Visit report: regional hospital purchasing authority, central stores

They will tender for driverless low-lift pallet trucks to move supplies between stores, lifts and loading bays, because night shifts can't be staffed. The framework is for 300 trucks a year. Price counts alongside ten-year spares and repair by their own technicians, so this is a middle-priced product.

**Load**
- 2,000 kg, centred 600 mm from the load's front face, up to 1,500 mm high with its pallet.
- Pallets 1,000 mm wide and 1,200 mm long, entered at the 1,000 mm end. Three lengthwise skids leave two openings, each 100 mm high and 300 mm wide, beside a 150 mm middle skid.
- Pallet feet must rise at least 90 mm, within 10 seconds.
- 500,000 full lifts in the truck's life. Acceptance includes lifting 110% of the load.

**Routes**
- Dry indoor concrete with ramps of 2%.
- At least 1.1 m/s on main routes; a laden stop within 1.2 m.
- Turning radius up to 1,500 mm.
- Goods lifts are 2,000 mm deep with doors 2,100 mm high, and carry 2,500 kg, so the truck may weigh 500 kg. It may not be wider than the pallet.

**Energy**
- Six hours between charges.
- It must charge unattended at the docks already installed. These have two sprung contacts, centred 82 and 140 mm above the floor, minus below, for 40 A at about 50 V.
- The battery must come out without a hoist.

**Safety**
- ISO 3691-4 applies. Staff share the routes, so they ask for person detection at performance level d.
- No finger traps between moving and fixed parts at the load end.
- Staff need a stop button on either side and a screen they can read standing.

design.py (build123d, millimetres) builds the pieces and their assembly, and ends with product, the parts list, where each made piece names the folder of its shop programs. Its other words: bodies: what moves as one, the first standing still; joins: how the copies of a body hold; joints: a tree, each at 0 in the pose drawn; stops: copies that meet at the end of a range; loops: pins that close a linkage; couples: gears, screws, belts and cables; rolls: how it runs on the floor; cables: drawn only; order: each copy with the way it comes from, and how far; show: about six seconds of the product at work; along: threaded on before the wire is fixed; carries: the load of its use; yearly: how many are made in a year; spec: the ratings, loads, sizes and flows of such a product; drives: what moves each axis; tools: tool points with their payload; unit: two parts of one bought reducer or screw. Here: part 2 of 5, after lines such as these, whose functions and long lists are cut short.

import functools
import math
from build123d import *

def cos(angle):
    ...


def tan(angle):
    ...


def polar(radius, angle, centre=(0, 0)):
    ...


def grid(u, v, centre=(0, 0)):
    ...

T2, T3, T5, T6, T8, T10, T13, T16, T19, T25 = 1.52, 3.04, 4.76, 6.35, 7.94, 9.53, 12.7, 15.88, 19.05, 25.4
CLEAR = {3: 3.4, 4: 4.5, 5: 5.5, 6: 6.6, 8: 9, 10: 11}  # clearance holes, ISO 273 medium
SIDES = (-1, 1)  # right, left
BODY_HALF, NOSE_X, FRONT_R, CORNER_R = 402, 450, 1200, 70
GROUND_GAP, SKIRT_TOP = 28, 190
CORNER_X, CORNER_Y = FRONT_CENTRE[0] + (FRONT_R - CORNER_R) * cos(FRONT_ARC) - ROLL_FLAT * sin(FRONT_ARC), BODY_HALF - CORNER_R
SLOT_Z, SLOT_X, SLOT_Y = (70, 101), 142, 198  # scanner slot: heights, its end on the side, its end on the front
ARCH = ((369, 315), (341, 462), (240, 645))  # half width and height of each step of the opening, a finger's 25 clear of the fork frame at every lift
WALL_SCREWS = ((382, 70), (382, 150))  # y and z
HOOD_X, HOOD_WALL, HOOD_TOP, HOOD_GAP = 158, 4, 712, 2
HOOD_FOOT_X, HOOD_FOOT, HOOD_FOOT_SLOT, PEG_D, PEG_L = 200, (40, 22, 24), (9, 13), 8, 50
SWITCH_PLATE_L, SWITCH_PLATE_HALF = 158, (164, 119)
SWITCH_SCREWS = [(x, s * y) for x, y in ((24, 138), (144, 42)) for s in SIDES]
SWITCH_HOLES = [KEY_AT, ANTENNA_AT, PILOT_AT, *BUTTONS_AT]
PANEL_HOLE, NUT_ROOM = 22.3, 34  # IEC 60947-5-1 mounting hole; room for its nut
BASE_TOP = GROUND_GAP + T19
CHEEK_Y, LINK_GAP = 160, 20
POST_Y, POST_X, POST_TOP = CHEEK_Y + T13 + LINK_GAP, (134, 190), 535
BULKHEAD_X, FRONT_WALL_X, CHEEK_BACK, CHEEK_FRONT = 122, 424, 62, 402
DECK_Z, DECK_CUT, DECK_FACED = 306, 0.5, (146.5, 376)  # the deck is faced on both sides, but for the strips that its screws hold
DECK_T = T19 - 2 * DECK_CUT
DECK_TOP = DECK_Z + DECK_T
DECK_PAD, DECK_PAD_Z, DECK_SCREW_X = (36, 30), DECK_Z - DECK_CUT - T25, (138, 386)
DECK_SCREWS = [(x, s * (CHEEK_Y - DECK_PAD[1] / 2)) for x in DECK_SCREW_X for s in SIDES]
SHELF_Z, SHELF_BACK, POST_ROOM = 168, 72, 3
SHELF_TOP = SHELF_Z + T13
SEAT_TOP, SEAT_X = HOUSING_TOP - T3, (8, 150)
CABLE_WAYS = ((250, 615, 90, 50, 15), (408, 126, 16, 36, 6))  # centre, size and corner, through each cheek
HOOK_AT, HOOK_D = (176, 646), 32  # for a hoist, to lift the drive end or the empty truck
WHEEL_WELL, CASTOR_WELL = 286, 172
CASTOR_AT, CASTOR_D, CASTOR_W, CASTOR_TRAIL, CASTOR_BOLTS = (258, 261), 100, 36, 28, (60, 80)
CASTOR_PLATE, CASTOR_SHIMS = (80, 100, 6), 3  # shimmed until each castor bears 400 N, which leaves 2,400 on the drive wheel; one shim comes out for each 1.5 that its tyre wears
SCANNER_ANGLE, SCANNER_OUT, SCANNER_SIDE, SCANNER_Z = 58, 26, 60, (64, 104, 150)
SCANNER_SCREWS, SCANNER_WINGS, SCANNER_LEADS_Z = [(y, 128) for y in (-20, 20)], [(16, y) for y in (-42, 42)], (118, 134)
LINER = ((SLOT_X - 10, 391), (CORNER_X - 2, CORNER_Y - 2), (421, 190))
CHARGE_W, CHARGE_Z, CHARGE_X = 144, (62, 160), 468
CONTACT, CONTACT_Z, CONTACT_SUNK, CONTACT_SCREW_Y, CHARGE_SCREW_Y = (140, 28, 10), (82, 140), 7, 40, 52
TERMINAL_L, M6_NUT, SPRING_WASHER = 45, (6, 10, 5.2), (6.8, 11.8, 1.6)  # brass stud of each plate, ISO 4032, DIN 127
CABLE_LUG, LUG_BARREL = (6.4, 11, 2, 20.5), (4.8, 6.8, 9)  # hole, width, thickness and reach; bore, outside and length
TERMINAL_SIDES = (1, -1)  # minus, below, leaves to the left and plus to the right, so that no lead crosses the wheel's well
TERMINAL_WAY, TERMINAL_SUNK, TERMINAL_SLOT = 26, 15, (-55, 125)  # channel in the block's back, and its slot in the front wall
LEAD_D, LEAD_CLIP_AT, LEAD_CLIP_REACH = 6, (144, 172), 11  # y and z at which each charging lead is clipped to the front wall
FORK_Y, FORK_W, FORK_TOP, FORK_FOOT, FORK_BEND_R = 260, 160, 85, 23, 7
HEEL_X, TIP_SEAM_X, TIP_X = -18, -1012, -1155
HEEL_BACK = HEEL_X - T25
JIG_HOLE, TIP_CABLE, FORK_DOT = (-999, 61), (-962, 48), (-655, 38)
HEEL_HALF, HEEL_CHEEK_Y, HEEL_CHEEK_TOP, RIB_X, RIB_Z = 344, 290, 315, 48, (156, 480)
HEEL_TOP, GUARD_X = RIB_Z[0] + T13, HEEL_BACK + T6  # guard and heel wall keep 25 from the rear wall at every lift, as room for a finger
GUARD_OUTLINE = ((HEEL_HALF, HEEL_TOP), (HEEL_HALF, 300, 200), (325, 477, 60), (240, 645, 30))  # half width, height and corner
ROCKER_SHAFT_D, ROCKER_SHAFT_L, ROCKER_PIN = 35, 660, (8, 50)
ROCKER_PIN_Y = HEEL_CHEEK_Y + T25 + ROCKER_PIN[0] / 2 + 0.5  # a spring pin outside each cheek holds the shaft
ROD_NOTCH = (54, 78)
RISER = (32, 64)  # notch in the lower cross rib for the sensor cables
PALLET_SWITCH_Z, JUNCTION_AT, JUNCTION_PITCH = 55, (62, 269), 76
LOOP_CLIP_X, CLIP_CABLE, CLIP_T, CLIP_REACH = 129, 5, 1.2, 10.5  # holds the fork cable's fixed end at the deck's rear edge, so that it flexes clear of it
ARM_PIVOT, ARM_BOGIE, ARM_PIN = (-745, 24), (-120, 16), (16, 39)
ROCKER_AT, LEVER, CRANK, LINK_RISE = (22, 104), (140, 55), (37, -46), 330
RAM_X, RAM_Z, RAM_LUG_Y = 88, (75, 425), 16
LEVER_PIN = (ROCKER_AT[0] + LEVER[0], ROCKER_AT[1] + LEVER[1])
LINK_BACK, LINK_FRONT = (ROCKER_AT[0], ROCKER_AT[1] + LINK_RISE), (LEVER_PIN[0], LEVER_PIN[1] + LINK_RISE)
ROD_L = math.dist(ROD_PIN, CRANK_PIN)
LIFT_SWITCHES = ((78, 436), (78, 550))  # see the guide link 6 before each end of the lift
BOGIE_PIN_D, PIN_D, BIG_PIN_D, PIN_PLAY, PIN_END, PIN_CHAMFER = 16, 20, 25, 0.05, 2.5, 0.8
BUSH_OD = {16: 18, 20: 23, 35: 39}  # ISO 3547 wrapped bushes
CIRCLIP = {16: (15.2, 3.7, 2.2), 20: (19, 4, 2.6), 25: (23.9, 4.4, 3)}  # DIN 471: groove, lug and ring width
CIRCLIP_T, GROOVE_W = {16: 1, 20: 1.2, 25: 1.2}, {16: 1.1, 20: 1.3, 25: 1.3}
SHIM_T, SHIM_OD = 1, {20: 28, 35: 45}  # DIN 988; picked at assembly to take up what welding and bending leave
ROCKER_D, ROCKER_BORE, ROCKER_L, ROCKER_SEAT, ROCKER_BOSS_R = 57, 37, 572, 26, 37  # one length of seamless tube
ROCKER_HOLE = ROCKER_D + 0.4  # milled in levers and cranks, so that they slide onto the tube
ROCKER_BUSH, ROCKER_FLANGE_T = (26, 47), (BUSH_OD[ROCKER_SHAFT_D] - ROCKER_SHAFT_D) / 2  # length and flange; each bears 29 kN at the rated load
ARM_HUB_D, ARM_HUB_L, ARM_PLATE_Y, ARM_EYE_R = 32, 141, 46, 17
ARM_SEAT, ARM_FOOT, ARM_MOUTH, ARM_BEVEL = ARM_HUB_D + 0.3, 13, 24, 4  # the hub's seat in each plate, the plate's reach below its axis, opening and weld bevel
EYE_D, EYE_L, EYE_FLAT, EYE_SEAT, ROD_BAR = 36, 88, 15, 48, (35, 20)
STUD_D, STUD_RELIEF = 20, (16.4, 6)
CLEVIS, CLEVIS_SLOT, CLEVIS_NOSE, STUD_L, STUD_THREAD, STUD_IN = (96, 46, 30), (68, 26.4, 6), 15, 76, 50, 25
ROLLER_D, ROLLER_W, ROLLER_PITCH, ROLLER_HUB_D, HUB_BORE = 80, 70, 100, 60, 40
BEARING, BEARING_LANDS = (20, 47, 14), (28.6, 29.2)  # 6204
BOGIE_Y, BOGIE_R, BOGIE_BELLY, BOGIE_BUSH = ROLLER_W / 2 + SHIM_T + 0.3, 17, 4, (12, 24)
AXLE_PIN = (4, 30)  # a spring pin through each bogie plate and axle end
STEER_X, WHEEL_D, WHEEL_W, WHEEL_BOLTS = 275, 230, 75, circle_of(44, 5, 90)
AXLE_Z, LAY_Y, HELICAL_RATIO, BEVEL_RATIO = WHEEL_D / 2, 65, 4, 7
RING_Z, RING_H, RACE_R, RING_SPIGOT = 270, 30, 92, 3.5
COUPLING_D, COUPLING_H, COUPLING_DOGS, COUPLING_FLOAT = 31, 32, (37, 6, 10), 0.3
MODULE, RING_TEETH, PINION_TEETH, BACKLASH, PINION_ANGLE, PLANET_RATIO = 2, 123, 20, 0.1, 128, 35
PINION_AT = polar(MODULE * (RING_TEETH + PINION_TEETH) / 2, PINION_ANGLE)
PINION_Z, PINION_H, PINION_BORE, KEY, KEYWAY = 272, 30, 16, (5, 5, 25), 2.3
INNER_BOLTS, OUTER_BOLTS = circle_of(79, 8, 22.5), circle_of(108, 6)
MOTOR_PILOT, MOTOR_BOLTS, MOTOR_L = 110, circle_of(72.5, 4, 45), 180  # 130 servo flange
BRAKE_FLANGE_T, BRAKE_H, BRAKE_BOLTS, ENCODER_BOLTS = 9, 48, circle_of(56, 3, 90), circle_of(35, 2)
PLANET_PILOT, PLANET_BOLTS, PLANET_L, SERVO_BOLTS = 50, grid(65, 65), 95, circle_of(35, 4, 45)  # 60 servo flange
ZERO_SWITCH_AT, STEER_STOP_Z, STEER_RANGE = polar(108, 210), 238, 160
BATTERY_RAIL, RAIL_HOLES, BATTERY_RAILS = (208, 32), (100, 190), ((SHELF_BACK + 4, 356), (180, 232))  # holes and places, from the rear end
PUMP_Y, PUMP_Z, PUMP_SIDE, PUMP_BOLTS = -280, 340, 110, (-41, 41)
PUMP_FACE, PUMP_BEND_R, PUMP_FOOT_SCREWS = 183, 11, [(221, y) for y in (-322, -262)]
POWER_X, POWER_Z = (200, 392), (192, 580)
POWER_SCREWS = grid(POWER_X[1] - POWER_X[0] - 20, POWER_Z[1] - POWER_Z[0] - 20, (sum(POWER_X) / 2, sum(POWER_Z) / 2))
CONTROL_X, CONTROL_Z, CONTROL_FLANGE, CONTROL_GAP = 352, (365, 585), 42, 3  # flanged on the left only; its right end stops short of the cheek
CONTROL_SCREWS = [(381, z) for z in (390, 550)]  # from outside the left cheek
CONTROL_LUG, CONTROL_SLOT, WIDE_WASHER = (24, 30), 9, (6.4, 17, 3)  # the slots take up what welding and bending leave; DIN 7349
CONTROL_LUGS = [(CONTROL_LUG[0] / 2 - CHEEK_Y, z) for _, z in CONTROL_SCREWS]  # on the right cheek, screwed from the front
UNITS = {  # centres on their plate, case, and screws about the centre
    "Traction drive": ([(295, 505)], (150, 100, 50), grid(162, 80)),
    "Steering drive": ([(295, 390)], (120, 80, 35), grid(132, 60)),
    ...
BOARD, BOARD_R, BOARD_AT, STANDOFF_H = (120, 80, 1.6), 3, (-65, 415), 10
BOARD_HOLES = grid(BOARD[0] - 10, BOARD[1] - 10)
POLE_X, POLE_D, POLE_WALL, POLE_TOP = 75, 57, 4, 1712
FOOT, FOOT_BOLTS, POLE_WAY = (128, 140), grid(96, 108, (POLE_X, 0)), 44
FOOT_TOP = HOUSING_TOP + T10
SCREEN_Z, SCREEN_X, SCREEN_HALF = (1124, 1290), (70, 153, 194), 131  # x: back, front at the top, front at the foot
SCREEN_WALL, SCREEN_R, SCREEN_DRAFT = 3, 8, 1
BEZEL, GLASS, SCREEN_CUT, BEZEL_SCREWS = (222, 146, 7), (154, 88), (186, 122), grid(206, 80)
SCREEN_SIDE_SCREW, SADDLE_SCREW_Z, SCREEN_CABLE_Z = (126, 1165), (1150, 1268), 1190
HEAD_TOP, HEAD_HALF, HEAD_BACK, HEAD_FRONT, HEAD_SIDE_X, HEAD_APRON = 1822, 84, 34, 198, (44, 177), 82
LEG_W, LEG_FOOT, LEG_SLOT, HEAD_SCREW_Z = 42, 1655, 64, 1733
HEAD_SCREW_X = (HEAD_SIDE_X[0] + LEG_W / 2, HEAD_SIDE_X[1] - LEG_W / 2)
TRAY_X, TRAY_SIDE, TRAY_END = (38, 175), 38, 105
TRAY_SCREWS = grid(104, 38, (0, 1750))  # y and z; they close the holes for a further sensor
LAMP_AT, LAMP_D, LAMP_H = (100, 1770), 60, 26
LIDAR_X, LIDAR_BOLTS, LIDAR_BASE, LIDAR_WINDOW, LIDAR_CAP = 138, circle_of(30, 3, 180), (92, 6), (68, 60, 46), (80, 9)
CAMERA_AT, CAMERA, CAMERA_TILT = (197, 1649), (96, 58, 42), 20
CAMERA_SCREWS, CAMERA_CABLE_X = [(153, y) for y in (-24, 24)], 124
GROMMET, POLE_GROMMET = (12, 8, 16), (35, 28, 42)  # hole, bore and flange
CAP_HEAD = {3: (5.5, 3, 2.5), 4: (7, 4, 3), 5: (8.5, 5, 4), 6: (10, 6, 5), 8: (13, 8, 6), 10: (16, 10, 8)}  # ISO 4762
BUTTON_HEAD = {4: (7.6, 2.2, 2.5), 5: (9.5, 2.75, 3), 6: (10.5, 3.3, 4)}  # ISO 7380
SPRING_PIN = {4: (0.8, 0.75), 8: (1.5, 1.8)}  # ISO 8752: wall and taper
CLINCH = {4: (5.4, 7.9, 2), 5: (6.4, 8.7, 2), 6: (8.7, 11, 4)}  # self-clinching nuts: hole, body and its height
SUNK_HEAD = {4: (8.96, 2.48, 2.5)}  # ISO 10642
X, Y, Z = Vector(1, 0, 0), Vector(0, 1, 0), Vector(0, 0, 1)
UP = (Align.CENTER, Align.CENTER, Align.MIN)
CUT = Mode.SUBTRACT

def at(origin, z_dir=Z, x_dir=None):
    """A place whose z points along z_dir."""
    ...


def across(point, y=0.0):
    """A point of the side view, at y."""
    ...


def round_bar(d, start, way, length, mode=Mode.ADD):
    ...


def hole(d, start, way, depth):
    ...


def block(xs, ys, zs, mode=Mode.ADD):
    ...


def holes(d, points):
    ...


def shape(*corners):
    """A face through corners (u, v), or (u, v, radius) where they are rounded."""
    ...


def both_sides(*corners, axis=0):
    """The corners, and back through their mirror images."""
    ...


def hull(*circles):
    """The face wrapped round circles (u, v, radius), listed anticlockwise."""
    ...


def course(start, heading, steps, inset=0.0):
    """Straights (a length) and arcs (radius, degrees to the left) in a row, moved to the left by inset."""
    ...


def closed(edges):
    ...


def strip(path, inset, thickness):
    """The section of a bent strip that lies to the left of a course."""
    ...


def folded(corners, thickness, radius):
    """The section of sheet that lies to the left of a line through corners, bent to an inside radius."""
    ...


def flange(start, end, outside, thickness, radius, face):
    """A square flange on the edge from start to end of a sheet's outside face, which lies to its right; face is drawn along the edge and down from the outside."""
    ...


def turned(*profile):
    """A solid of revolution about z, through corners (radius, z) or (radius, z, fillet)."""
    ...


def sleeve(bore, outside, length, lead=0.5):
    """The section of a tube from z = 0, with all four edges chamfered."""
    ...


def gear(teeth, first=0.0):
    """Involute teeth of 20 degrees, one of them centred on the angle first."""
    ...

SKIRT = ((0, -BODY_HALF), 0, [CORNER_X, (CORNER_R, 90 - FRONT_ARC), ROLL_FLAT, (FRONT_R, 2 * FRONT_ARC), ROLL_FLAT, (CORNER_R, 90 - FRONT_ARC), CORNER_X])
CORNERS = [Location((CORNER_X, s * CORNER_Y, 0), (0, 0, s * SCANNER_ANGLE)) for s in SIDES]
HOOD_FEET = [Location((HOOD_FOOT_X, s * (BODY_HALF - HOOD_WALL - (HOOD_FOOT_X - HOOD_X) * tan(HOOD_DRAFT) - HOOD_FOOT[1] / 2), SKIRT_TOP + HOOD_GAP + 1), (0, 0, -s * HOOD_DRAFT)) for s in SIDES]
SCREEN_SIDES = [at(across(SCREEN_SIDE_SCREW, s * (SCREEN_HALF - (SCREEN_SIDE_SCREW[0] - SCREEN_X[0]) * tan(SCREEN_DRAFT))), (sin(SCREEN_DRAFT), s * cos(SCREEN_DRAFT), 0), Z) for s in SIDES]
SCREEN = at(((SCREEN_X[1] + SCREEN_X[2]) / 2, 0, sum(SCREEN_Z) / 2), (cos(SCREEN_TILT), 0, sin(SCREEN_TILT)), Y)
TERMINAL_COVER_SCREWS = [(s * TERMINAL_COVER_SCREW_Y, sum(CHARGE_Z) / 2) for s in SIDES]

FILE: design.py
# ---- Pole, screen and head


def make_pole():
    with BuildPart() as pole:
        with BuildSketch(Plane.XY.offset(FOOT_TOP)):
            Circle(POLE_D / 2)
            Circle(POLE_D / 2 - POLE_WALL, mode=CUT)
        extrude(amount=POLE_TOP - FOOT_TOP)
        for z in SADDLE_SCREW_Z:
            hole(4, (0, 0, z), X, POLE_D)
        hole(GROMMET[2] + 2, (0, 0, SCREEN_CABLE_Z), X, POLE_D)
    return pole.part


def make_pole_foot():
    with BuildPart() as foot:
        with BuildSketch():
            with Locations((POLE_X, 0)):
                RectangleRounded(*FOOT, 10)
                Circle(POLE_WAY / 2, mode=CUT)
            holes(CLEAR[10], FOOT_BOLTS)
        extrude(amount=T10)
    return foot.part


def screen_body(inset):
    """The screen's housing as a solid, so far inside its skin."""
    sections = []
    for x in (SCREEN_X[0], SCREEN_X[2] + 10):
        less = inset + (x - SCREEN_X[0]) * tan(SCREEN_DRAFT)
        sections.append(Plane((x, 0, sum(SCREEN_Z) / 2), Y, X) * RectangleRounded(2 * (SCREEN_HALF - less), SCREEN_Z[1] - SCREEN_Z[0] - 2 * less, SCREEN_R + 2 - less, mode=Mode.PRIVATE).face())
    with BuildPart() as body:
        loft(sections)
        split(bisect_by=Plane(SCREEN).offset(-inset), keep=Keep.BOTTOM)
        fillet(body.faces().sort_by(Axis.X)[-1].edges(), SCREEN_R - 1 - inset)
    return body.part


def pole_notch():
    return hull((POLE_X, 0, POLE_D / 2 + 1), (POLE_X - 40, 0, POLE_D / 2 + 3.5))


def screen_moulding():
    skin, room = screen_body(0), screen_body(SCREEN_WALL)
    with BuildPart() as housing:
        add(skin)
        add(room, mode=CUT)
        with BuildSketch(Plane.XY.offset(SCREEN_Z[0])):  # passes round the pole
            add(pole_notch())
        extrude(amount=SCREEN_Z[1] - SCREEN_Z[0], mode=CUT)
        with BuildSketch(Plane(SCREEN.position - X * 25, Y, X)):
            RectangleRounded(*SCREEN_CUT, 3)
        extrude(amount=50, mode=CUT)
    return housing.part


def make_screen_housing():
    moulding = screen_moulding()
    with BuildPart() as housing:
        add(moulding)
        with Locations(*SCREEN_SIDES, *[SCREEN * Pos(u, v) for u, v in BEZEL_SCREWS]):
            Cylinder(CLEAR[4] / 2, 2 * SCREEN_WALL + 1, mode=CUT)
    return housing.part


def make_screen_saddle():  # closes the housing's back and sits on the pole along three lines
    half, crown, flat, reach = SCREEN_HALF - SCREEN_WALL, POLE_X + POLE_D / 2, POLE_D / 2 * tan(30), SCREEN_SIDE_SCREW[0] + 12
    corners = both_sides((reach, half - (reach - SCREEN_X[0]) * tan(SCREEN_DRAFT)), (SCREEN_X[0], half), (SCREEN_X[0], flat + (crown - SCREEN_X[0]) / tan(60)), (crown, flat), axis=1)
    with BuildPart() as saddle:
        with BuildSketch(Plane.XY.offset(sum(SCREEN_Z) / 2)):
            add(folded(corners, T3, T3))
        extrude(amount=(SCREEN_Z[1] - SCREEN_Z[0]) / 2 - SCREEN_R - 2, both=True)
        for z in SADDLE_SCREW_Z:
            hole(CLEAR[4], (crown, 0, z), X, T3)
        hole(GROMMET[0], (crown, 0, SCREEN_CABLE_Z), X, T3)
        with Locations(*SCREEN_SIDES):
            Cylinder(CLINCH[4][0] / 2, 14, mode=CUT)
    return saddle.part


def make_head_tray():
    bend = 2 * T3
    (back, front), half = (TRAY_X[0] + bend, TRAY_X[1] - bend), HEAD_HALF - T3 - bend
    corners = [(back, -half), (front, -half), (front, half), (back, half)]
    walls = []
    for a, b, height in zip(corners, corners[1:] + corners[:1], (TRAY_SIDE, TRAY_END) * 2):
        length = math.dist(a, b)
        walls.append(flange((*a, POLE_TOP), (*b, POLE_TOP), -Z, T3, T3, shape((0, bend), (length, bend), (length, height, 4), (0, height, 4))))
    with BuildPart() as tray:
        with BuildSketch(Plane.XY.offset(POLE_TOP)):
            add(shape(*corners))
            holes(POLE_GROMMET[0], [(POLE_X, 0)])
            holes(GROMMET[0], [(CAMERA_CABLE_X, 0)])
            holes(CLINCH[5][0], CAMERA_SCREWS)
        extrude(amount=T3)
        add(walls)
        for x in HEAD_SCREW_X:
            hole(CLINCH[6][0], (x, -HEAD_HALF, HEAD_SCREW_Z), Y, 2 * HEAD_HALF)
        for point in TRAY_SCREWS:
            hole(4, (TRAY_X[1], *point), -X, T3)
    return tray.part


def make_head_cover():
    """Carries the lidar and the lamps; its slotted legs set its height on the tray."""
    bend = 2 * T3
    (back, front), half = HEAD_SIDE_X, HEAD_HALF - bend
    tab, nose, tail = half - 8, HEAD_FRONT - bend, HEAD_BACK + bend
    length, waist, foot = front - back, HEAD_TOP - POLE_TOP, HEAD_TOP - LEG_FOOT
    side = shape((0, bend), (length, bend), (length, foot, 8), (length - LEG_W, foot, 8), (length - LEG_W, waist, 3), (LEG_W, waist, 3), (LEG_W, foot, 8), (0, foot, 8))
    apron = shape(*[(c[0] + tab, *c[1:]) for c in both_sides((HEAD_HALF, bend, 4), (HEAD_HALF, HEAD_APRON, 7))])
    walls = [
        flange((back, half, HEAD_TOP), (front, half, HEAD_TOP), Z, T3, T3, side),
        flange((front, -half, HEAD_TOP), (back, -half, HEAD_TOP), Z, T3, T3, side),
        flange((nose, tab, HEAD_TOP), (nose, -tab, HEAD_TOP), Z, T3, T3, apron),
        flange((tail, -tab, HEAD_TOP), (tail, tab, HEAD_TOP), Z, T3, T3, apron),
    ]
    with BuildPart() as cover:
        with BuildSketch(Plane.XY.offset(HEAD_TOP - T3)):
            add(shape(*both_sides((tail, tab), (back, tab), (back, half), (front, half), (front, tab), (nose, tab), axis=1)))
            holes(24, [(LIDAR_X, 0)])
            holes(CLEAR[4], [(LIDAR_X + x, y) for x, y in LIDAR_BOLTS])
        extrude(amount=T3)
        add(walls)
        with BuildSketch(Plane.XZ):
            with Locations(*[(x, HEAD_SCREW_Z - LEG_SLOT / 2) for x in HEAD_SCREW_X]):
                SlotCenterToCenter(LEG_SLOT, CLEAR[6] + 0.4, rotation=90)
            with Locations(LAMP_AT):
                Circle(PANEL_HOLE / 2)
        extrude(amount=HEAD_HALF, both=True, mode=CUT)
    return cover.part


def make_camera_bracket():
    bend, x = 2 * T3, CAMERA_SCREWS[0][0]
    half, width = CAMERA[0] / 2 + T3 - bend, 28
    reach, drop = CAMERA_AT[0] - x + width / 2, POLE_TOP - CAMERA_AT[1]
    legs = []
    for s in SIDES:
        with BuildSketch() as leg:
            u = reach if s > 0 else width - reach
            add(hull((0, bend + 10, 0), (width, bend + 10, 0), (u, drop, 12)))
            add(shape((0, bend), (width, bend), (width, bend + 10), (0, bend + 10)))
            holes(CLEAR[6], [(u, drop)])
        legs.append(flange((x - s * width / 2, s * half, POLE_TOP), (x + s * width / 2, s * half, POLE_TOP), Z, T3, T3, leg.face()))
    with BuildPart() as bracket:
        with BuildSketch(Plane.XY.offset(POLE_TOP - T3)):
            with Locations((x, 0)):
                Rectangle(width, 2 * half)
            holes(CLEAR[5], CAMERA_SCREWS)
        extrude(amount=T3)
        add(legs)
    return bracket.part


# ---- Drive frame, a weldment


def side_plate(face, thickness, *drilled):
    """A plate drawn in the side view and centred on y = 0, with holes (diameter, centres)."""
    with BuildPart() as plate:
        with BuildSketch(Plane.XZ):
            add(face)
            for d, points in drilled:
                holes(d, points)
        extrude(amount=thickness / 2, both=True)
    return plate.part


def make_base_plate():
    with BuildPart() as base:
        with BuildSketch(Plane.XY.offset(GROUND_GAP)):
            add(closed(course(*SKIRT, T6)))
            add(shape(*both_sides((-1, BODY_HALF), (T3, BODY_HALF), (T3, ARCH[0][0]), (96, ARCH[0][0], 15), (96, 222, 15), (56, 222), axis=1)), mode=CUT)  # room for the fork frame
            holes(WHEEL_WELL, [(STEER_X, 0)])
            holes(CASTOR_WELL, [(CASTOR_AT[0], s * CASTOR_AT[1]) for s in SIDES])
        extrude(amount=T19)
    return base.part


def make_cheek():
    nose = FRONT_WALL_X + 4
    with BuildSketch() as outline:
        add(shape((BULKHEAD_X - 8, BASE_TOP), (nose, BASE_TOP), (nose, SKIRT_TOP - 4), (CHEEK_FRONT + 8, SKIRT_TOP + 20), (CHEEK_FRONT + 8, DECK_TOP + 10), (CHEEK_FRONT, DECK_TOP + 30),
                  (CHEEK_FRONT, CONTROL_Z[1], 10), (320, 658, 20), (SEAT_X[1] + 20, 680), (SEAT_X[1] - 6, SEAT_TOP - T13), (SEAT_X[0] + 6, SEAT_TOP - T13), (SEAT_X[0] + 6, 660, 10),
                  (CHEEK_BACK, 636, 20), (CHEEK_BACK, 420, 10), (BULKHEAD_X - 8, 385, 20)))
        for x, z, *size in CABLE_WAYS:
            with Locations((x, z)):
                RectangleRounded(*size, mode=CUT)
    return side_plate(outline.face(), T13, (PIN_D, [LEVER_PIN, LINK_FRONT]), (HOOK_D, [HOOK_AT]), (12, LIFT_SWITCHES), (6, POWER_SCREWS), (CLEAR[6] + 0.4, CONTROL_SCREWS))


def make_link_post():
    return side_plate(shape((POST_X[0], BASE_TOP), (POST_X[1], BASE_TOP), (POST_X[1], POST_TOP), (POST_X[0], POST_TOP)), T13, (PIN_D, [LEVER_PIN, LINK_FRONT]))


def make_post_cap():
    with BuildPart() as cap:
        Box(POST_X[1] - POST_X[0], LINK_GAP + T13 - 5, T13, align=UP)
    return cap.part


def make_post_spacer():
    with BuildPart() as spacer:
        Box(POST_X[1] - POST_X[0] - 10, LINK_GAP, T13, align=UP)
    return spacer.part


def make_deck_pad():
    with BuildPart() as pad:
        with BuildSketch():
            Rectangle(*DECK_PAD)
            holes(10, [(0, 0)])
        extrude(amount=T25)
    return pad.part


def make_control_plate_lug():
    with BuildPart() as lug:
        with BuildSketch():
            Rectangle(*CONTROL_LUG)
            holes(6, [(0, 0)])
        extrude(amount=T10)
    return lug.part


def make_bulkhead():
    with BuildPart() as wall:
        block((BULKHEAD_X, BULKHEAD_X + T13), (-CHEEK_Y, CHEEK_Y), (BASE_TOP, DECK_PAD_Z))
    return wall.part


def make_steering_stop():
    with BuildPart() as stop:
        block((BULKHEAD_X + T13, BULKHEAD_X + 2 * T13), (-8, 8), (STEER_STOP_Z - 24, STEER_STOP_Z + 16))
    return stop.part


def make_ram_lug():
    x, z = RAM_X, RAM_Z[0]
    return side_plate(shape((x - 26, BASE_TOP), (BULKHEAD_X, BASE_TOP), (BULKHEAD_X, z + 26), (x - 26, z + 26, 25)), T13, (BIG_PIN_D, [(x, z)]))


def make_front_wall():
    with BuildPart() as wall:
        with BuildSketch(Plane.YZ.offset(FRONT_WALL_X)):
            add(shape(*both_sides((CHEEK_Y, BASE_TOP), (CHEEK_Y, SKIRT_TOP - 6))))
            with Locations(*[(s * sum(TERMINAL_SLOT) / 2, z) for s, z in zip(TERMINAL_SIDES, CONTACT_Z)]):  # room for the terminals and their cables
                SlotOverall(TERMINAL_SLOT[1] - TERMINAL_SLOT[0], TERMINAL_WAY, mode=CUT)
            holes(6, [(s * CHARGE_SCREW_Y, sum(CHARGE_Z) / 2) for s in SIDES])
            holes(4, TERMINAL_COVER_SCREWS + [(s * (LEAD_CLIP_AT[0] - LEAD_CLIP_REACH), LEAD_CLIP_AT[1]) for s in SIDES])
        extrude(amount=T6)
    return wall.part


def make_drive_deck(faced=True):
    """About the steering axis; faced flat and bolted in, so that no weld warps it. One bore centres the slewing ring from below and the motor from above."""
    with BuildPart() as deck:
        with BuildSketch(Plane.XY.offset(-DECK_CUT)):
            add(shape(*both_sides((BULKHEAD_X - STEER_X, CHEEK_Y - 1, 4), (CHEEK_FRONT - STEER_X, CHEEK_Y - 1, 4), axis=1)))
            holes(RAM_TUBE + 20, [(RAM_X - STEER_X, 0)])  # room for the cylinder
            holes(CLEAR[10], [(x - STEER_X, y) for x, y in DECK_SCREWS])
            holes(MOTOR_PILOT, [(0, 0)])
            holes(PLANET_PILOT, [PINION_AT])
            holes(CLEAR[8], INNER_BOLTS)
            holes(8, MOTOR_BOLTS)
            holes(6, [(PINION_AT[0] + x, PINION_AT[1] + y) for x, y in PLANET_BOLTS])
            holes(12, [ZERO_SWITCH_AT])
            holes(4, [(LOOP_CLIP_X - STEER_X, JUNCTION_AT[0] - CLIP_REACH)])
        extrude(amount=T19)
        for z in (-DECK_CUT, DECK_T) if faced else ():
            block([x - STEER_X for x in DECK_FACED], (-CHEEK_Y, CHEEK_Y), (z, z + DECK_CUT), CUT)
    return deck.part


def shelf(side):
    """Carries a castor below, and the battery or the power pack above. It stands clear of the reamed link post."""
    post = (POST_X[1] + POST_ROOM, POST_Y + T13 + POST_ROOM)
    with BuildPart() as plate:
        with BuildSketch(Plane.XY.offset(SHELF_Z)):
            add(closed(course(*SKIRT, T6)))
            edge = [(SHELF_BACK, BODY_HALF), (SHELF_BACK, post[1]), post, (post[0], CHEEK_Y + T13), (NOSE_X, CHEEK_Y + T13), (NOSE_X, BODY_HALF)]
            add(shape(*[(x, side * y) for x, y in edge]), mode=Mode.INTERSECT)
            add(shape(*[(LEVER_PIN[0] + x, side * (POST_Y + T13 + y)) for x, y in both_sides((15, -1), (15, 12))]), mode=CUT)  # room for the lever's pin
            corner = CORNERS[side > 0]
            with Locations(Location(polar(SCANNER_OUT + 14, side * SCANNER_ANGLE, (CORNER_X, side * CORNER_Y)), side * SCANNER_ANGLE)):  # the scanner drops in here
                RectangleRounded(SCANNER_SIDE + 50, SCANNER_SIDE + 6, 6, mode=CUT)
            holes(4, [tuple((corner * Pos(*point)).position)[:2] for point in SCANNER_WINGS])
            holes(8, grid(*CASTOR_BOLTS, (CASTOR_AT[0], side * CASTOR_AT[1])))
            holes(PEG_D, [tuple(HOOD_FEET[side > 0].position)[:2]])
            if side < 0:
                holes(8, PUMP_FOOT_SCREWS)
        extrude(amount=T13)
    return plate.part


def make_right_shelf():
    return shelf(-1)


def make_left_shelf():
    return shelf(1)


def make_castor_shim():  # its top lies on z = 0
    with BuildPart() as plate:
        with BuildSketch():
            RectangleRounded(*CASTOR_PLATE[:2], 9)
            holes(CLEAR[8], grid(*CASTOR_BOLTS))
        extrude(amount=-T2)
    return plate.part


def make_battery_rail():
    with BuildPart() as rail:
        with BuildSketch():
            RectangleRounded(*BATTERY_RAIL, 4, align=(Align.MIN, Align.CENTER))
            holes(8, [(x, 0) for x in RAIL_HOLES])
        extrude(amount=T13)
    return rail.part


def make_pump_bracket():
    """Screwed to the shelf, so that it comes out forward with the power pack."""
    with BuildPart() as bracket:
        with BuildSketch(Plane.XZ.offset(-PUMP_Y)):
            add(folded([(PUMP_FACE, PUMP_Z + 20), (PUMP_FACE, SHELF_TOP), (PUMP_FOOT_SCREWS[0][0] + 20, SHELF_TOP)], T6, PUMP_BEND_R))
        extrude(amount=PUMP_SIDE / 2, both=True)
        for y in PUMP_BOLTS:
            hole(CLEAR[10], (PUMP_FACE, PUMP_Y + y, PUMP_Z), X, T6)
        for x, y in PUMP_FOOT_SCREWS:
            hole(CLEAR[8], (x, y, SHELF_TOP), Z, T6)
    return bracket.part


def make_corner_plate():
    width = BODY_HALF - T6 - ARCH[0][0]
    with BuildPart() as plate:
        with BuildSketch(Plane.YZ.offset(T3)):
            add(shape((0, BASE_TOP), (width, BASE_TOP), (width, sum(z for _, z in WALL_SCREWS) - BASE_TOP), (0, sum(z for _, z in WALL_SCREWS) - BASE_TOP)))
            holes(6, [(y - ARCH[0][0], z) for y, z in WALL_SCREWS])
        extrude(amount=T6)
    return plate.part


def make_slot_liner():
    """The wall that is seen through a scanner's slot."""
    with BuildPart() as liner:
        with BuildSketch():
            add(folded([(x, y) for x, y in LINER], T5, T6))
        extrude(amount=(SLOT_Z[1] - BASE_TOP) / 2, both=True)
    return liner.part


def make_pole_seat():
    with BuildPart() as seat:
        with BuildSketch(Plane.XY.offset(SEAT_TOP - T13)):
            add(shape(*both_sides(*[(x, CHEEK_Y + T13 + 8, 8) for x in SEAT_X], axis=1)))
            holes(POLE_WAY, [(POLE_X, 0)])
            holes(10, FOOT_BOLTS)
        extrude(amount=T13)
    return seat.part


def make_hood_bracket():
    with BuildPart() as bracket:
        with BuildSketch():
            add(shape(*both_sides((SEAT_X[1] - HOOD_X + 0.3, SWITCH_PLATE_HALF[0] - 6), (SWITCH_PLATE_L - 4, SWITCH_PLATE_HALF[1] - 12, 20), axis=1)))
            holes(NUT_ROOM, SWITCH_HOLES)
            holes(5, SWITCH_SCREWS)
        extrude(amount=T6)
    return bracket.part


def make_scanner_bracket():
    """In the frame of a corner of the skirt; it hangs through the shelf."""
    back, top, bend = SCANNER_OUT - SCANNER_SIDE / 2 - T3, SHELF_TOP + T3, 2 * T3
    half, wing, reach = SCANNER_SIDE / 2, SCANNER_WINGS[1][1] + 8, SCANNER_WINGS[1][0] + 9
    deep = top - SLOT_Z[1] - 8
    leg = flange((back + bend, -half, top), (back + bend, half, top), Z, T3, T3, shape((0, bend), (2 * half, bend), (2 * half, deep, 4), (0, deep, 4)))
    with BuildPart() as bracket:
        with BuildSketch(Plane.XY.offset(SHELF_TOP)):
            add(shape(*both_sides((back + bend, wing, 4), (reach, wing, 4), axis=1)))
            holes(CLEAR[4], SCANNER_WINGS)
        extrude(amount=T3)
        add(leg)
        for y, z in SCANNER_SCREWS:
            hole(CLEAR[4] + 0.5, (back, y, z), X, T3)  # wide, to level the scan
    return bracket.part


def unit_screws(*names):
    return [(u + du, v + dv) for name in names for u, v in UNITS[name][0] for du, dv in UNITS[name][2]]


POWER_UNITS, CONTROL_UNITS = list(UNITS)[:4], list(UNITS)[4:]
STANDOFFS = [(BOARD_AT[0] + u, BOARD_AT[1] + v) for u, v in BOARD_HOLES]


def make_power_plate():
    outline = shape(*[(x, z, 6) for x, z in ((POWER_X[0], POWER_Z[0]), (POWER_X[1], POWER_Z[0]), (POWER_X[1], POWER_Z[1]), (POWER_X[0], POWER_Z[1]))])
    return side_plate(outline, T6, (CLEAR[6], POWER_SCREWS), (4, unit_screws(*POWER_UNITS)))


def make_control_plate():
    """Comes out forward with its units, which opens the way for traction motor and steering gear."""
    with BuildPart() as plate:
        with BuildSketch(Plane.XY.offset(CONTROL_Z[0])):
            add(folded([(CONTROL_X + CONTROL_FLANGE, CHEEK_Y), (CONTROL_X, CHEEK_Y), (CONTROL_X, CONTROL_GAP - CHEEK_Y)], T5, T6))
        extrude(amount=CONTROL_Z[1] - CONTROL_Z[0])
        with BuildSketch(Plane.YZ.offset(CONTROL_X)):
            with Locations(*unit_screws(*CONTROL_UNITS)):
                Circle(2)
            with Locations(*STANDOFFS):
                Circle(1.5)
            with Locations(*[(-CHEEK_Y, z) for _, z in CONTROL_LUGS]):
                SlotCenterToCenter(CONTROL_LUG[0], CONTROL_SLOT)
        extrude(amount=T5, mode=CUT)
        for point in CONTROL_SCREWS:
            hole(CLINCH[6][0], across(point, CHEEK_Y), -Y, T5)
    return plate.part


def make_io_board():
    with BuildPart() as board:
        with BuildSketch():
            RectangleRounded(*BOARD[:2], BOARD_R)
            holes(3.2, BOARD_HOLES)
        extrude(amount=BOARD[2])
    return board.part


def make_steering_pinion():
    with BuildPart() as pinion:
        with BuildSketch():
            add(gear(PINION_TEETH))
            Circle(PINION_BORE / 2, mode=CUT)
            Rectangle(PINION_BORE / 2 + KEYWAY, KEY[0], align=(Align.MIN, Align.CENTER), mode=CUT)  # DIN 6885 keyway
        extrude(amount=PINION_H)
        for z, way in ((0, Z), (PINION_H, -Z)):
            with Locations(at((0, 0, z), way)):
                Cone(PINION_BORE / 2 + 0.5, PINION_BORE / 2, 0.5, align=UP, mode=CUT)
    return pinion.part


# ---- Fork frame, a weldment


def make_heel_wall():
    with BuildPart() as wall:
        with BuildSketch(Plane.YZ.offset(HEEL_BACK)):
            add(shape(*both_sides((HEEL_HALF, FORK_FOOT, 4), (HEEL_HALF, HEEL_TOP))))
            for s in SIDES:
                add(shape(*[(s * FORK_Y + c[0], *c[1:]) for c in both_sides((ROD_NOTCH[0] / 2, 0), (ROD_NOTCH[0] / 2, ROD_NOTCH[1], 3))]), mode=CUT)
            holes(12, [(0, PALLET_SWITCH_Z)])
            holes(10, [(s * (FORK_Y - FORK_W / 2 - 5), TIP_CABLE[1]) for s in SIDES])
        extrude(amount=T25)
    return wall.part


def make_load_guard():
    with BuildPart() as guard:
        with BuildSketch(Plane.YZ.offset(HEEL_BACK)):
            add(shape(*both_sides(*GUARD_OUTLINE)))
            holes(4, [(JUNCTION_AT[0], JUNCTION_AT[1] + s * JUNCTION_PITCH / 2) for s in SIDES])
        extrude(amount=T6)
    return guard.part


def make_heel_cheek():
    (x, z), reach = ROCKER_AT, 33
    outline = shape((HEEL_X, FORK_FOOT), (HEEL_X + 20, FORK_FOOT), (x + reach, z - 24, 40), (x + reach, RIB_Z[0] + 40), (GUARD_X + 14, HEEL_CHEEK_TOP), (GUARD_X, HEEL_CHEEK_TOP), (GUARD_X, HEEL_TOP), (HEEL_X, HEEL_TOP))
    return side_plate(outline, T25, (ROCKER_SHAFT_D, [ROCKER_AT]))


def cross_rib(back, half, notched):
    with BuildPart() as rib:
        with BuildSketch():
            add(shape(*both_sides((back, half), (RIB_X, half), axis=1)))
            if notched:
                with Locations((back, JUNCTION_AT[0])):
                    RectangleRounded(*RISER, 7, mode=CUT)
        extrude(amount=T13)
    return rib.part


def make_lower_cross_rib():
    return cross_rib(HEEL_X, HEEL_CHEEK_Y, True)


def make_upper_cross_rib():
    return cross_rib(GUARD_X, POST_Y + T13 + 6, False)


def make_link_rib():
    return side_plate(shape((GUARD_X, HEEL_TOP), (RIB_X, HEEL_TOP), (RIB_X, RIB_Z[1]), (GUARD_X, RIB_Z[1])), T13, (PIN_D, [LINK_BACK]))


def make_ram_rib():
    x, z = RAM_X, RAM_Z[1]
    outline = shape((GUARD_X, HEEL_TOP), (RIB_X, HEEL_TOP), (RIB_X, z - 60, 30), (x + 26, z - 20, 20), (x + 26, z + 26, 20), (RIB_X, RIB_Z[1]), (GUARD_X, RIB_Z[1]))
    return side_plate(outline, T13, (BIG_PIN_D, [(x, z)]))

# ---- Lift linkage


def make_rocker_tube():  # its bush seats are bored and honed after welding
    half, seat = ROCKER_L / 2, BUSH_OD[ROCKER_SHAFT_D] / 2
    return turned(*both_sides((ROCKER_D / 2, half), (seat + ROCKER_FLANGE_T, half), (seat, half - ROCKER_FLANGE_T), (seat, half - ROCKER_SEAT), (ROCKER_BORE / 2, half - ROCKER_SEAT), axis=1))


def make_rocker_lever():
    return side_plate(hull((0, 0, ROCKER_BOSS_R), (*LEVER, 22)), T16, (ROCKER_HOLE, [(0, 0)]), (BUSH_OD[PIN_D], [LEVER]))


def make_rocker_crank():
    return side_plate(hull((0, 0, ROCKER_BOSS_R), (*CRANK, 20)), T25, (ROCKER_HOLE, [(0, 0)]), (BUSH_OD[PIN_D], [CRANK]))


def make_guide_link():
    return side_plate(hull((0, 0, 22), (*LEVER, 22)), T16, (BUSH_OD[PIN_D], [(0, 0), LEVER]))


def make_arm_hub():
    return turned(*sleeve(BUSH_OD[PIN_D], ARM_HUB_D, ARM_HUB_L, 1))


def make_arm_plate(bevelled=True):
    with BuildSketch() as outline:
        add(hull((*ARM_BOGIE, ARM_EYE_R + 1), (0, 0, 25), (*ARM_PIN, ARM_EYE_R + 1)))
        add(shape((-200, -ARM_FOOT), (40, -ARM_FOOT), (40, -40), (-200, -40)), mode=CUT)  # open below the hub, to clear the floor
        Circle(ARM_SEAT / 2, mode=CUT)
        Rectangle(ARM_MOUTH, ARM_SEAT, align=(Align.CENTER, Align.MAX), mode=CUT)
    plate = side_plate(outline.face(), T10, (BUSH_OD[BOGIE_PIN_D], [ARM_BOGIE]), (PIN_D, [ARM_PIN]))
    with BuildPart() as arm:
        add(plate)
        for s in SIDES if bevelled else ():  # double bevel, so that the hub is welded right through
            with Locations(pivot((0, 0), s * (T10 / 2 - ARM_BEVEL), s)):
                Cone(ARM_SEAT / 2, ARM_SEAT / 2 + ARM_BEVEL, ARM_BEVEL, align=UP, mode=CUT)
    return arm.part


def make_rod_eye():
    with BuildPart() as eye:
        add(turned(*sleeve(BUSH_OD[PIN_D], EYE_D, EYE_L, 1)))
        block((EYE_FLAT, EYE_D), (-EYE_D, EYE_D), ((EYE_L - EYE_SEAT) / 2, (EYE_L + EYE_SEAT) / 2), CUT)  # seat of the bar
    return eye.part


STUD_X = ROD_L - CLEVIS[0] + STUD_IN - STUD_L


def make_rod_bar():
    with BuildPart() as bar:
        block((EYE_FLAT, STUD_X), (-ROD_BAR[0] / 2, ROD_BAR[0] / 2), (-ROD_BAR[1] / 2, ROD_BAR[1] / 2))
    return bar.part


def make_rod_stud():  # M20, with a weld bevel and a thread relief
    neck, r, root = STUD_L - STUD_THREAD, STUD_D / 2, STUD_RELIEF[0] / 2
    return turned((0, 0), (r - 1.5, 0), (r, 1.5), (r, neck - STUD_RELIEF[1]), (root, neck - STUD_RELIEF[1]), (root, neck), (r, neck), (r, STUD_L - r + root), (root, STUD_L), (0, STUD_L))


def make_clevis():  # about its pin
    length, width, height = CLEVIS
    with BuildPart() as clevis:
        with BuildSketch(Plane.XZ):
            with Locations((-length, 0)):
                Rectangle(length, height, align=(Align.MIN, Align.CENTER))
            Circle(CLEVIS_NOSE)
            Circle(PIN_D / 2, mode=CUT)
            holes(2 * ROCKER_BOSS_R, [(-CRANK[0], s * CRANK[1]) for s in SIDES])  # the waist clears the crank's weld beads, either way up
        extrude(amount=width / 2, both=True)
        with BuildSketch():
            RectangleRounded(2 * CLEVIS_SLOT[0], *CLEVIS_SLOT[1:])
        extrude(amount=height, both=True, mode=CUT)
        hole(STUD_D, (-length, 0, 0), X, length - CLEVIS_SLOT[0] + 1)
    return clevis.part


def pin_end(d, grip):
    return grip / 2 + 0.2 + GROOVE_W[d] + PIN_END


def pivot_pin(d, grip):
    """A ground pin centred on z = 0, with a DIN 471 groove on each side of its grip."""
    r, groove, end = (d - PIN_PLAY) / 2, CIRCLIP[d][0] / 2, pin_end(d, grip)
    near, far = end - PIN_END - GROOVE_W[d], end - PIN_END
    return turned(*both_sides((r, near), (groove, near), (groove, far), (r, far), (r, end - PIN_CHAMFER), (r - PIN_CHAMFER, end), (0, end), axis=1))


GRIPS = {
    "Link pin": (PIN_D, 2 * T13 + LINK_GAP + 1),
    "Ram pin": (BIG_PIN_D, 2 * (RAM_LUG_Y + T13)),
    "Clevis pin": (PIN_D, CLEVIS[1]),
    "Rod pin": (PIN_D, 2 * (ARM_PLATE_Y + T10)),
    "Arm shaft": (PIN_D, FORK_W + 2 * SHIM_T),
    "Bogie pin": (BOGIE_PIN_D, 2 * (ARM_PLATE_Y + BOGIE_BUSH[0] - 1)),
}


def make_link_pin():
    return pivot_pin(*GRIPS["Link pin"])


def make_ram_pin():
    return pivot_pin(*GRIPS["Ram pin"])


def make_clevis_pin():
    return pivot_pin(*GRIPS["Clevis pin"])


def make_rod_pin():
    return pivot_pin(*GRIPS["Rod pin"])


def make_arm_shaft():
    return pivot_pin(*GRIPS["Arm shaft"])


def pinned_shaft(d, length, pin, place):
    """A ground shaft centred on z = 0, cross-drilled near each end for a spring pin."""
    with BuildPart() as shaft:
        Cylinder((d - PIN_PLAY) / 2, length)
        chamfer(shaft.edges().filter_by(GeomType.CIRCLE), 0.4)
        for s in SIDES:
            hole(pin, (0, -d, s * place), Y, 2 * d)
    return shaft.part


def make_rocker_shaft():
    return pinned_shaft(ROCKER_SHAFT_D, ROCKER_SHAFT_L, ROCKER_PIN[0], ROCKER_PIN_Y)


ROLLERS = [(s * ROLLER_PITCH / 2, 0) for s in SIDES]
AXLE_PINS_Y, AXLE_END = BOGIE_Y + T8 / 2, BOGIE_Y + T8


def make_bogie_plate():
    outline = hull((*ROLLERS[0], BOGIE_R), (0, -BOGIE_BELLY, BOGIE_R), (*ROLLERS[1], BOGIE_R), (0, BOGIE_BELLY, BOGIE_R))
    plate = side_plate(outline, T8, (PIN_D, ROLLERS), (BOGIE_PIN_D, [(0, 0)]))
    with BuildPart() as bogie:
        add(plate)
        for x, _ in ROLLERS:
            hole(AXLE_PIN[0], (x, 0, -2 * BOGIE_R), Z, 4 * BOGIE_R)
    return bogie.part


def make_bogie_pin():  # goes right through, between the rollers
    return pivot_pin(*GRIPS["Bogie pin"])


def make_roller_axle():  # slides through its bearings, and is knocked out either way
    return pinned_shaft(PIN_D, 2 * AXLE_END, AXLE_PIN[0], AXLE_PINS_Y)


def make_roller_hub():
    half, seat = ROLLER_W / 2, BEARING[1] / 2
    return turned(*both_sides((ROLLER_HUB_D / 2, half), (seat + 0.5, half), (seat, half - 0.5), (seat, half - BEARING[2]), (HUB_BORE / 2, half - BEARING[2]), axis=1))


def make_roller_tread():
    return turned(*both_sides((ROLLER_HUB_D / 2, ROLLER_W / 2), (ROLLER_D / 2, ROLLER_W / 2, 2), axis=1))


# ---- Standard parts


def socket_screw(d, length, head, key, top):
    with BuildPart() as screw:
        add(turned((0, -length), (d / 2 - 0.1 * d, -length), (d / 2, 0.1 * d - length), *head, (0, top)))
        with BuildSketch(Plane.XY.offset(top)):
            RegularPolygon(key / 2, 6, major_radius=False)
        extrude(amount=-0.35 * d - 0.2, mode=CUT)
    return screw.part


@functools.cache
def standard_screw(name):
    """ISO 4762, 7380 or 10642, by its catalogue name."""
    kind, size = name.split()
    d, length = map(int, size[1:].split("x"))
    wide, high, key = {"ISO4762": CAP_HEAD, "ISO7380": BUTTON_HEAD, "ISO10642": SUNK_HEAD}[kind][d]
    if kind == "ISO10642":
        return socket_screw(d, length, [(d / 2, -high), (wide / 2, 0)], key, 0)
    crown = [(wide / 2, 0.9 * high), (wide / 2 - 0.1 * high, high)] if kind == "ISO4762" else [(wide / 2, 0.15 * high), (0.45 * wide, 0.45 * high), (0.34 * wide, 0.8 * high), (0.22 * wide, high)]
    return socket_screw(d, length, [(d / 2, 0), (wide / 2, 0), *crown], key, high)


def ring(bore, outside, height):
    return turned((bore / 2, 0), (outside / 2, 0), (outside / 2, height), (bore / 2, height))


def hex_nut(d, flats, height):
    with BuildPart() as nut:
        with BuildSketch():
            RegularPolygon(flats / 2, 6, major_radius=False)
            Circle(d / 2, mode=CUT)
        extrude(amount=height)
    return nut.part


def flanged_bush(d, length, flange_d):
    """The flange's underside lies on z = 0, the body below."""
    r, wall = d / 2, (BUSH_OD[d] - d) / 2
    return turned((r, wall - length), (r + wall - 0.3, wall - length), (r + wall, wall - length + 0.8), (r + wall, 0), (flange_d / 2, 0), (flange_d / 2, wall), (r + wall / 2, wall), (r, wall / 2))


def wrapped_bush(d, length):
    return turned(*sleeve(d, BUSH_OD[d], length, 0.3))


def circlip(d):
    groove, lug, back = CIRCLIP[d]
    inner = groove / 2
    with BuildPart() as clip:
        with BuildSketch():
            with Locations((0, 0.2 * back)):
                Circle(inner + 0.8 * back)
            with Locations(*[(s * 3.8, -0.6 * inner) for s in SIDES]):
                Rectangle(4, inner + lug, align=(Align.CENTER, Align.MAX))
            Circle(inner + lug, mode=Mode.INTERSECT)
            Circle(inner, mode=CUT)
            Rectangle(3.6, inner + 2 * lug, align=(Align.CENTER, Align.MAX), mode=CUT)
            holes(2, [(s * 3.8, -math.sqrt((inner + lug - 2) ** 2 - 3.8**2)) for s in SIDES])
        extrude(amount=CIRCLIP_T[d])
    return clip.part


def spring_pin(d, length):  # one end lies on z = 0
    wall, taper = SPRING_PIN[d]
    with BuildPart() as pin:
        with Locations((0, 0, -length / 2)):
            Cylinder(d / 2, length)
            chamfer(pin.edges().filter_by(GeomType.CIRCLE), taper, wall / 2)
            Cylinder(d / 2 - wall, length, mode=CUT)
        block((-0.06 * d, 0.06 * d), (-d, 0), (-length, 0), CUT)
    return pin.part


def shim(d):
    return ring(d, SHIM_OD[d], SHIM_T)


def make_terminal_stud():  # its end in the charging plate lies on z = 0
    return turned((0, 0), (3, 0), (3, 0.6 - TERMINAL_L), (2.4, -TERMINAL_L), (0, -TERMINAL_L))


def make_cable_lug():  # its cable leaves along x
    (eye, width, thick, reach), (bore, outside, length) = CABLE_LUG, LUG_BARREL
    with BuildPart() as lug:
        with BuildSketch():
            add(hull((0, 0, width / 2), (reach - length, 0, outside / 2 - 1)))
            holes(eye, [(0, 0)])
        extrude(amount=thick)
        round_bar(outside, (reach, 0, outside / 2 - 0.1), -X, length)
        hole(bore, (reach, 0, outside / 2 - 0.1), -X, length - 3)
    return lug.part


def clinch_nut(d):  # its body stands on z = 0
    shank, body, height = CLINCH[d]
    return turned((d / 2, -0.9), (shank / 2, -0.9), (shank / 2, 0), (body / 2, 0), (body / 2, height), (d / 2, height))


def p_clip(d, reach):  # the cable runs along y
    r, bend, end = d / 2, 1 + CLIP_T, reach + 5
    fall = math.degrees(math.asin((r - 0.2 - bend) / (r + bend)))
    with BuildPart() as clip:
        with BuildSketch(Plane.XZ):
            add(strip(((end, CLIP_T), 180, [end, (r, -270 - fall), (bend, 90 + fall), end - (r + bend) * cos(fall)]), 0, CLIP_T))
        extrude(amount=5, both=True)
        hole(4.4, (reach, 0, 0), Z, 3 * CLIP_T)
    return clip.part


def make_pinion_key():
    with BuildPart() as key:
        with BuildSketch():
            SlotOverall(KEY[2], KEY[0])
        extrude(amount=KEY[1])
        chamfer(key.edges().group_by(Axis.Z)[0] + key.edges().group_by(Axis.Z)[-1], 0.3)
    return key.part


def make_board_standoff():
    with BuildPart() as standoff:
        add(turned((0, -6), (1.2, -6), (1.5, -5.7), (1.5, -0.75), (1.175, -0.75), (1.175, 0), (2.8, 0), (3.245, 0.44), (3.245, STANDOFF_H - 0.44), (2.8, STANDOFF_H), (0, STANDOFF_H)))
        with BuildSketch(Plane.XY.offset(-6)):
            RegularPolygon(2.75, 6, major_radius=False, rotation=30)
        extrude(amount=STANDOFF_H + 6, mode=Mode.INTERSECT)
        hole(3, (0, 0, STANDOFF_H), -Z, 6)
    return standoff.part


# ---- Drive and steering units, about the steering axis

GEAR_Z, CROWN_R, CROWN_Y, BEVEL_R = (244, 262), 70, (75.5, 86), 10
MOTOR_PINION_R = LAY_Y / (1 + HELICAL_RATIO)
SHAFT_END, MOTOR_TOP = RING_Z + 2, DECK_TOP + MOTOR_L
BRAKE_Z = MOTOR_TOP + BRAKE_FLANGE_T
BRAKE_TOP, BRAKE_SWITCH = BRAKE_Z + BRAKE_H, (74, 18)  # the switch's reach and height


def make_gearbox_case():
    with BuildPart() as case:
        round_bar(236, (0, 0, RING_Z), -Z, 16)  # flange for the slewing ring
        spigot = RACE_R + 1 - 0.02  # centres the gearbox in the ring gear's bore
        add(turned((0, RING_Z), (spigot, RING_Z), (spigot, RING_Z + RING_SPIGOT - 0.8), (spigot - 0.8, RING_Z + RING_SPIGOT), (0, RING_Z + RING_SPIGOT)))
        round_bar(68, (0, 0, RING_Z), Z, 32)
        with BuildSketch(Plane.XY.offset(STEER_STOP_Z - 2)):
            add(hull((0, 0, 34), (0, LAY_Y, 60)))
        extrude(amount=RING_Z - STEER_STOP_Z + 2)
        block((90, 136), (-8, 8), (STEER_STOP_Z, RING_Z - 14))  # dog that meets the steering stop
        with BuildSketch(Plane.XZ.offset(-42)):
            add(hull((0, AXLE_Z, 80), (0, STEER_STOP_Z - 20, 44)))
        extrude(amount=-56)
        round_bar(76, (0, 42, AXLE_Z), -Y, 18)
        hole(2 * CROWN_R + 4, (0, 52, AXLE_Z), Y, 37)  # oil rooms and bearing bores
        hole(50, (0, 20, AXLE_Z), Y, 73)
        hole(2 * BEVEL_R + 2.1, (0, LAY_Y, AXLE_Z + 50), Z, RING_Z - AXLE_Z - 54)
        hole(2 * (LAY_Y - MOTOR_PINION_R) + 3, (0, LAY_Y, GEAR_Z[0] - 0.5), Z, GEAR_Z[1] - GEAR_Z[0] + 1)
        hole(38, (0, 0, GEAR_Z[0] - 0.5), Z, 80)
        hole(56, (0, 0, RING_Z + 8), Z, 14)
        for x, y in OUTER_BOLTS:
            hole(8, (x, y, RING_Z), -Z, 40)
    return case.part


def make_gearbox_input():
    room, top = COUPLING_D / 2 + COUPLING_FLOAT, RING_Z + COUPLING_H
    with BuildPart() as pinion:
        add(turned((0, GEAR_Z[0]), (MOTOR_PINION_R - 0.25, GEAR_Z[0]), (MOTOR_PINION_R - 0.25, GEAR_Z[1] + 2), (18.95, GEAR_Z[1] + 2), (18.95, top), (room, top), (room, RING_Z), (0, RING_Z)))
        add(Pos(0, 0, RING_Z + 8.05) * ring(36, 55, 13.9))  # its bearing
        with Locations((0, 0, top - COUPLING_DOGS[2])):
            Box(COUPLING_DOGS[1] + 0.04, 2 * COUPLING_D, COUPLING_DOGS[2], align=UP, mode=CUT)
    return pinion.part


def make_gearbox_coupling():
    """Keyed to the motor's shaft; it floats in the input pinion, so that neither loads the other's bearings."""
    span, width, high = COUPLING_DOGS
    with BuildPart() as coupling:
        Cylinder(COUPLING_D / 2, COUPLING_H, align=UP)
        with Locations((0, 0, COUPLING_H - high)):
            Box(width, span, high, align=UP)
        hole(22, (0, 0, 0), Z, COUPLING_H)
        block((0, 13.8), (-3, 3), (0, COUPLING_H), CUT)  # keyway
    return coupling.part


def make_gearbox_layshaft():
    wheel, low = LAY_Y - MOTOR_PINION_R - 0.25, AXLE_Z + CROWN_R - 18
    return turned((0, low), (BEVEL_R, low), (BEVEL_R, AXLE_Z + CROWN_R + 4), (BEVEL_R + 1, AXLE_Z + CROWN_R + 4), (BEVEL_R + 1, GEAR_Z[0]), (wheel, GEAR_Z[0]), (wheel, GEAR_Z[1]), (BEVEL_R + 1, GEAR_Z[1]), (BEVEL_R + 1, RING_Z - 4.5), (0, RING_Z - 4.5))


def make_gearbox_output():  # z lies along the axle
    with BuildPart() as shaft:
        add(turned((0, -3), (30, -3), (30, 7), (56, 7), (56, 23.5), (24.95, 23.5), (24.95, CROWN_Y[0]), (CROWN_R, CROWN_Y[0]), (CROWN_R, CROWN_Y[1]), (24.95, CROWN_Y[1]), (24.95, 92.5), (0, 92.5)))
        for x, y in WHEEL_BOLTS:
            hole(10, (x, y, 7), Z, 17)
    return shaft.part


def make_drive_wheel_centre():
    half, rim = WHEEL_W / 2, WHEEL_D / 2 - 22
    with BuildPart() as wheel:
        add(turned((30, -5), (rim - 13, -5, 8), (rim - 10, -half), (rim, -half), (rim, half), (rim - 10, half), (rim - 13, 7, 8), (30, 7)))
        for x, y in WHEEL_BOLTS:
            hole(CLEAR[10], (x, y, -5), Z, 12)
    return wheel.part


def make_drive_tyre():
    return turned(*both_sides((WHEEL_D / 2 - 22, WHEEL_W / 2), (WHEEL_D / 2, WHEEL_W / 2 - 2, 6), axis=1))


def race(ball):
    """The row of balls between the slewing ring's races, as a torus."""
    with Locations((0, 0, RING_Z + 16)):
        return Torus(RACE_R, ball / 2, mode=Mode.PRIVATE)


def make_slewing_ring_inner():
    with BuildPart() as inner:
        add(turned((45, RING_Z + 4), (RACE_R - 1, RING_Z + 4), (RACE_R - 1, DECK_Z), (MOTOR_PILOT / 2 - 0.03, DECK_Z), (MOTOR_PILOT / 2 - 0.03, DECK_Z + 4), (MOTOR_PILOT / 2 - 1, DECK_Z + 5), (45, DECK_Z + 5)))
        add(race(11))
        for x, y in INNER_BOLTS:
            hole(8, (x, y, DECK_Z), -Z, 22)
    return inner.part


def make_slewing_ring_gear():
    with BuildPart() as outer:
        with BuildSketch(Plane.XY.offset(RING_Z)):
            add(gear(RING_TEETH, PINION_ANGLE + 180 / RING_TEETH))
            Circle(RACE_R + 1, mode=CUT)
            holes(CLEAR[8], OUTER_BOLTS)
        extrude(amount=RING_H)
        add(race(11.1), mode=CUT)
        with BuildSketch(Plane.XY.offset(RING_Z + RING_H)):
            with Locations(*OUTER_BOLTS):
                Circle(7)
        extrude(amount=-9, mode=CUT)
        round_bar(12, (*ZERO_SWITCH_AT, RING_Z + RING_H), Z, 2)  # flag for straight ahead
    return outer.part
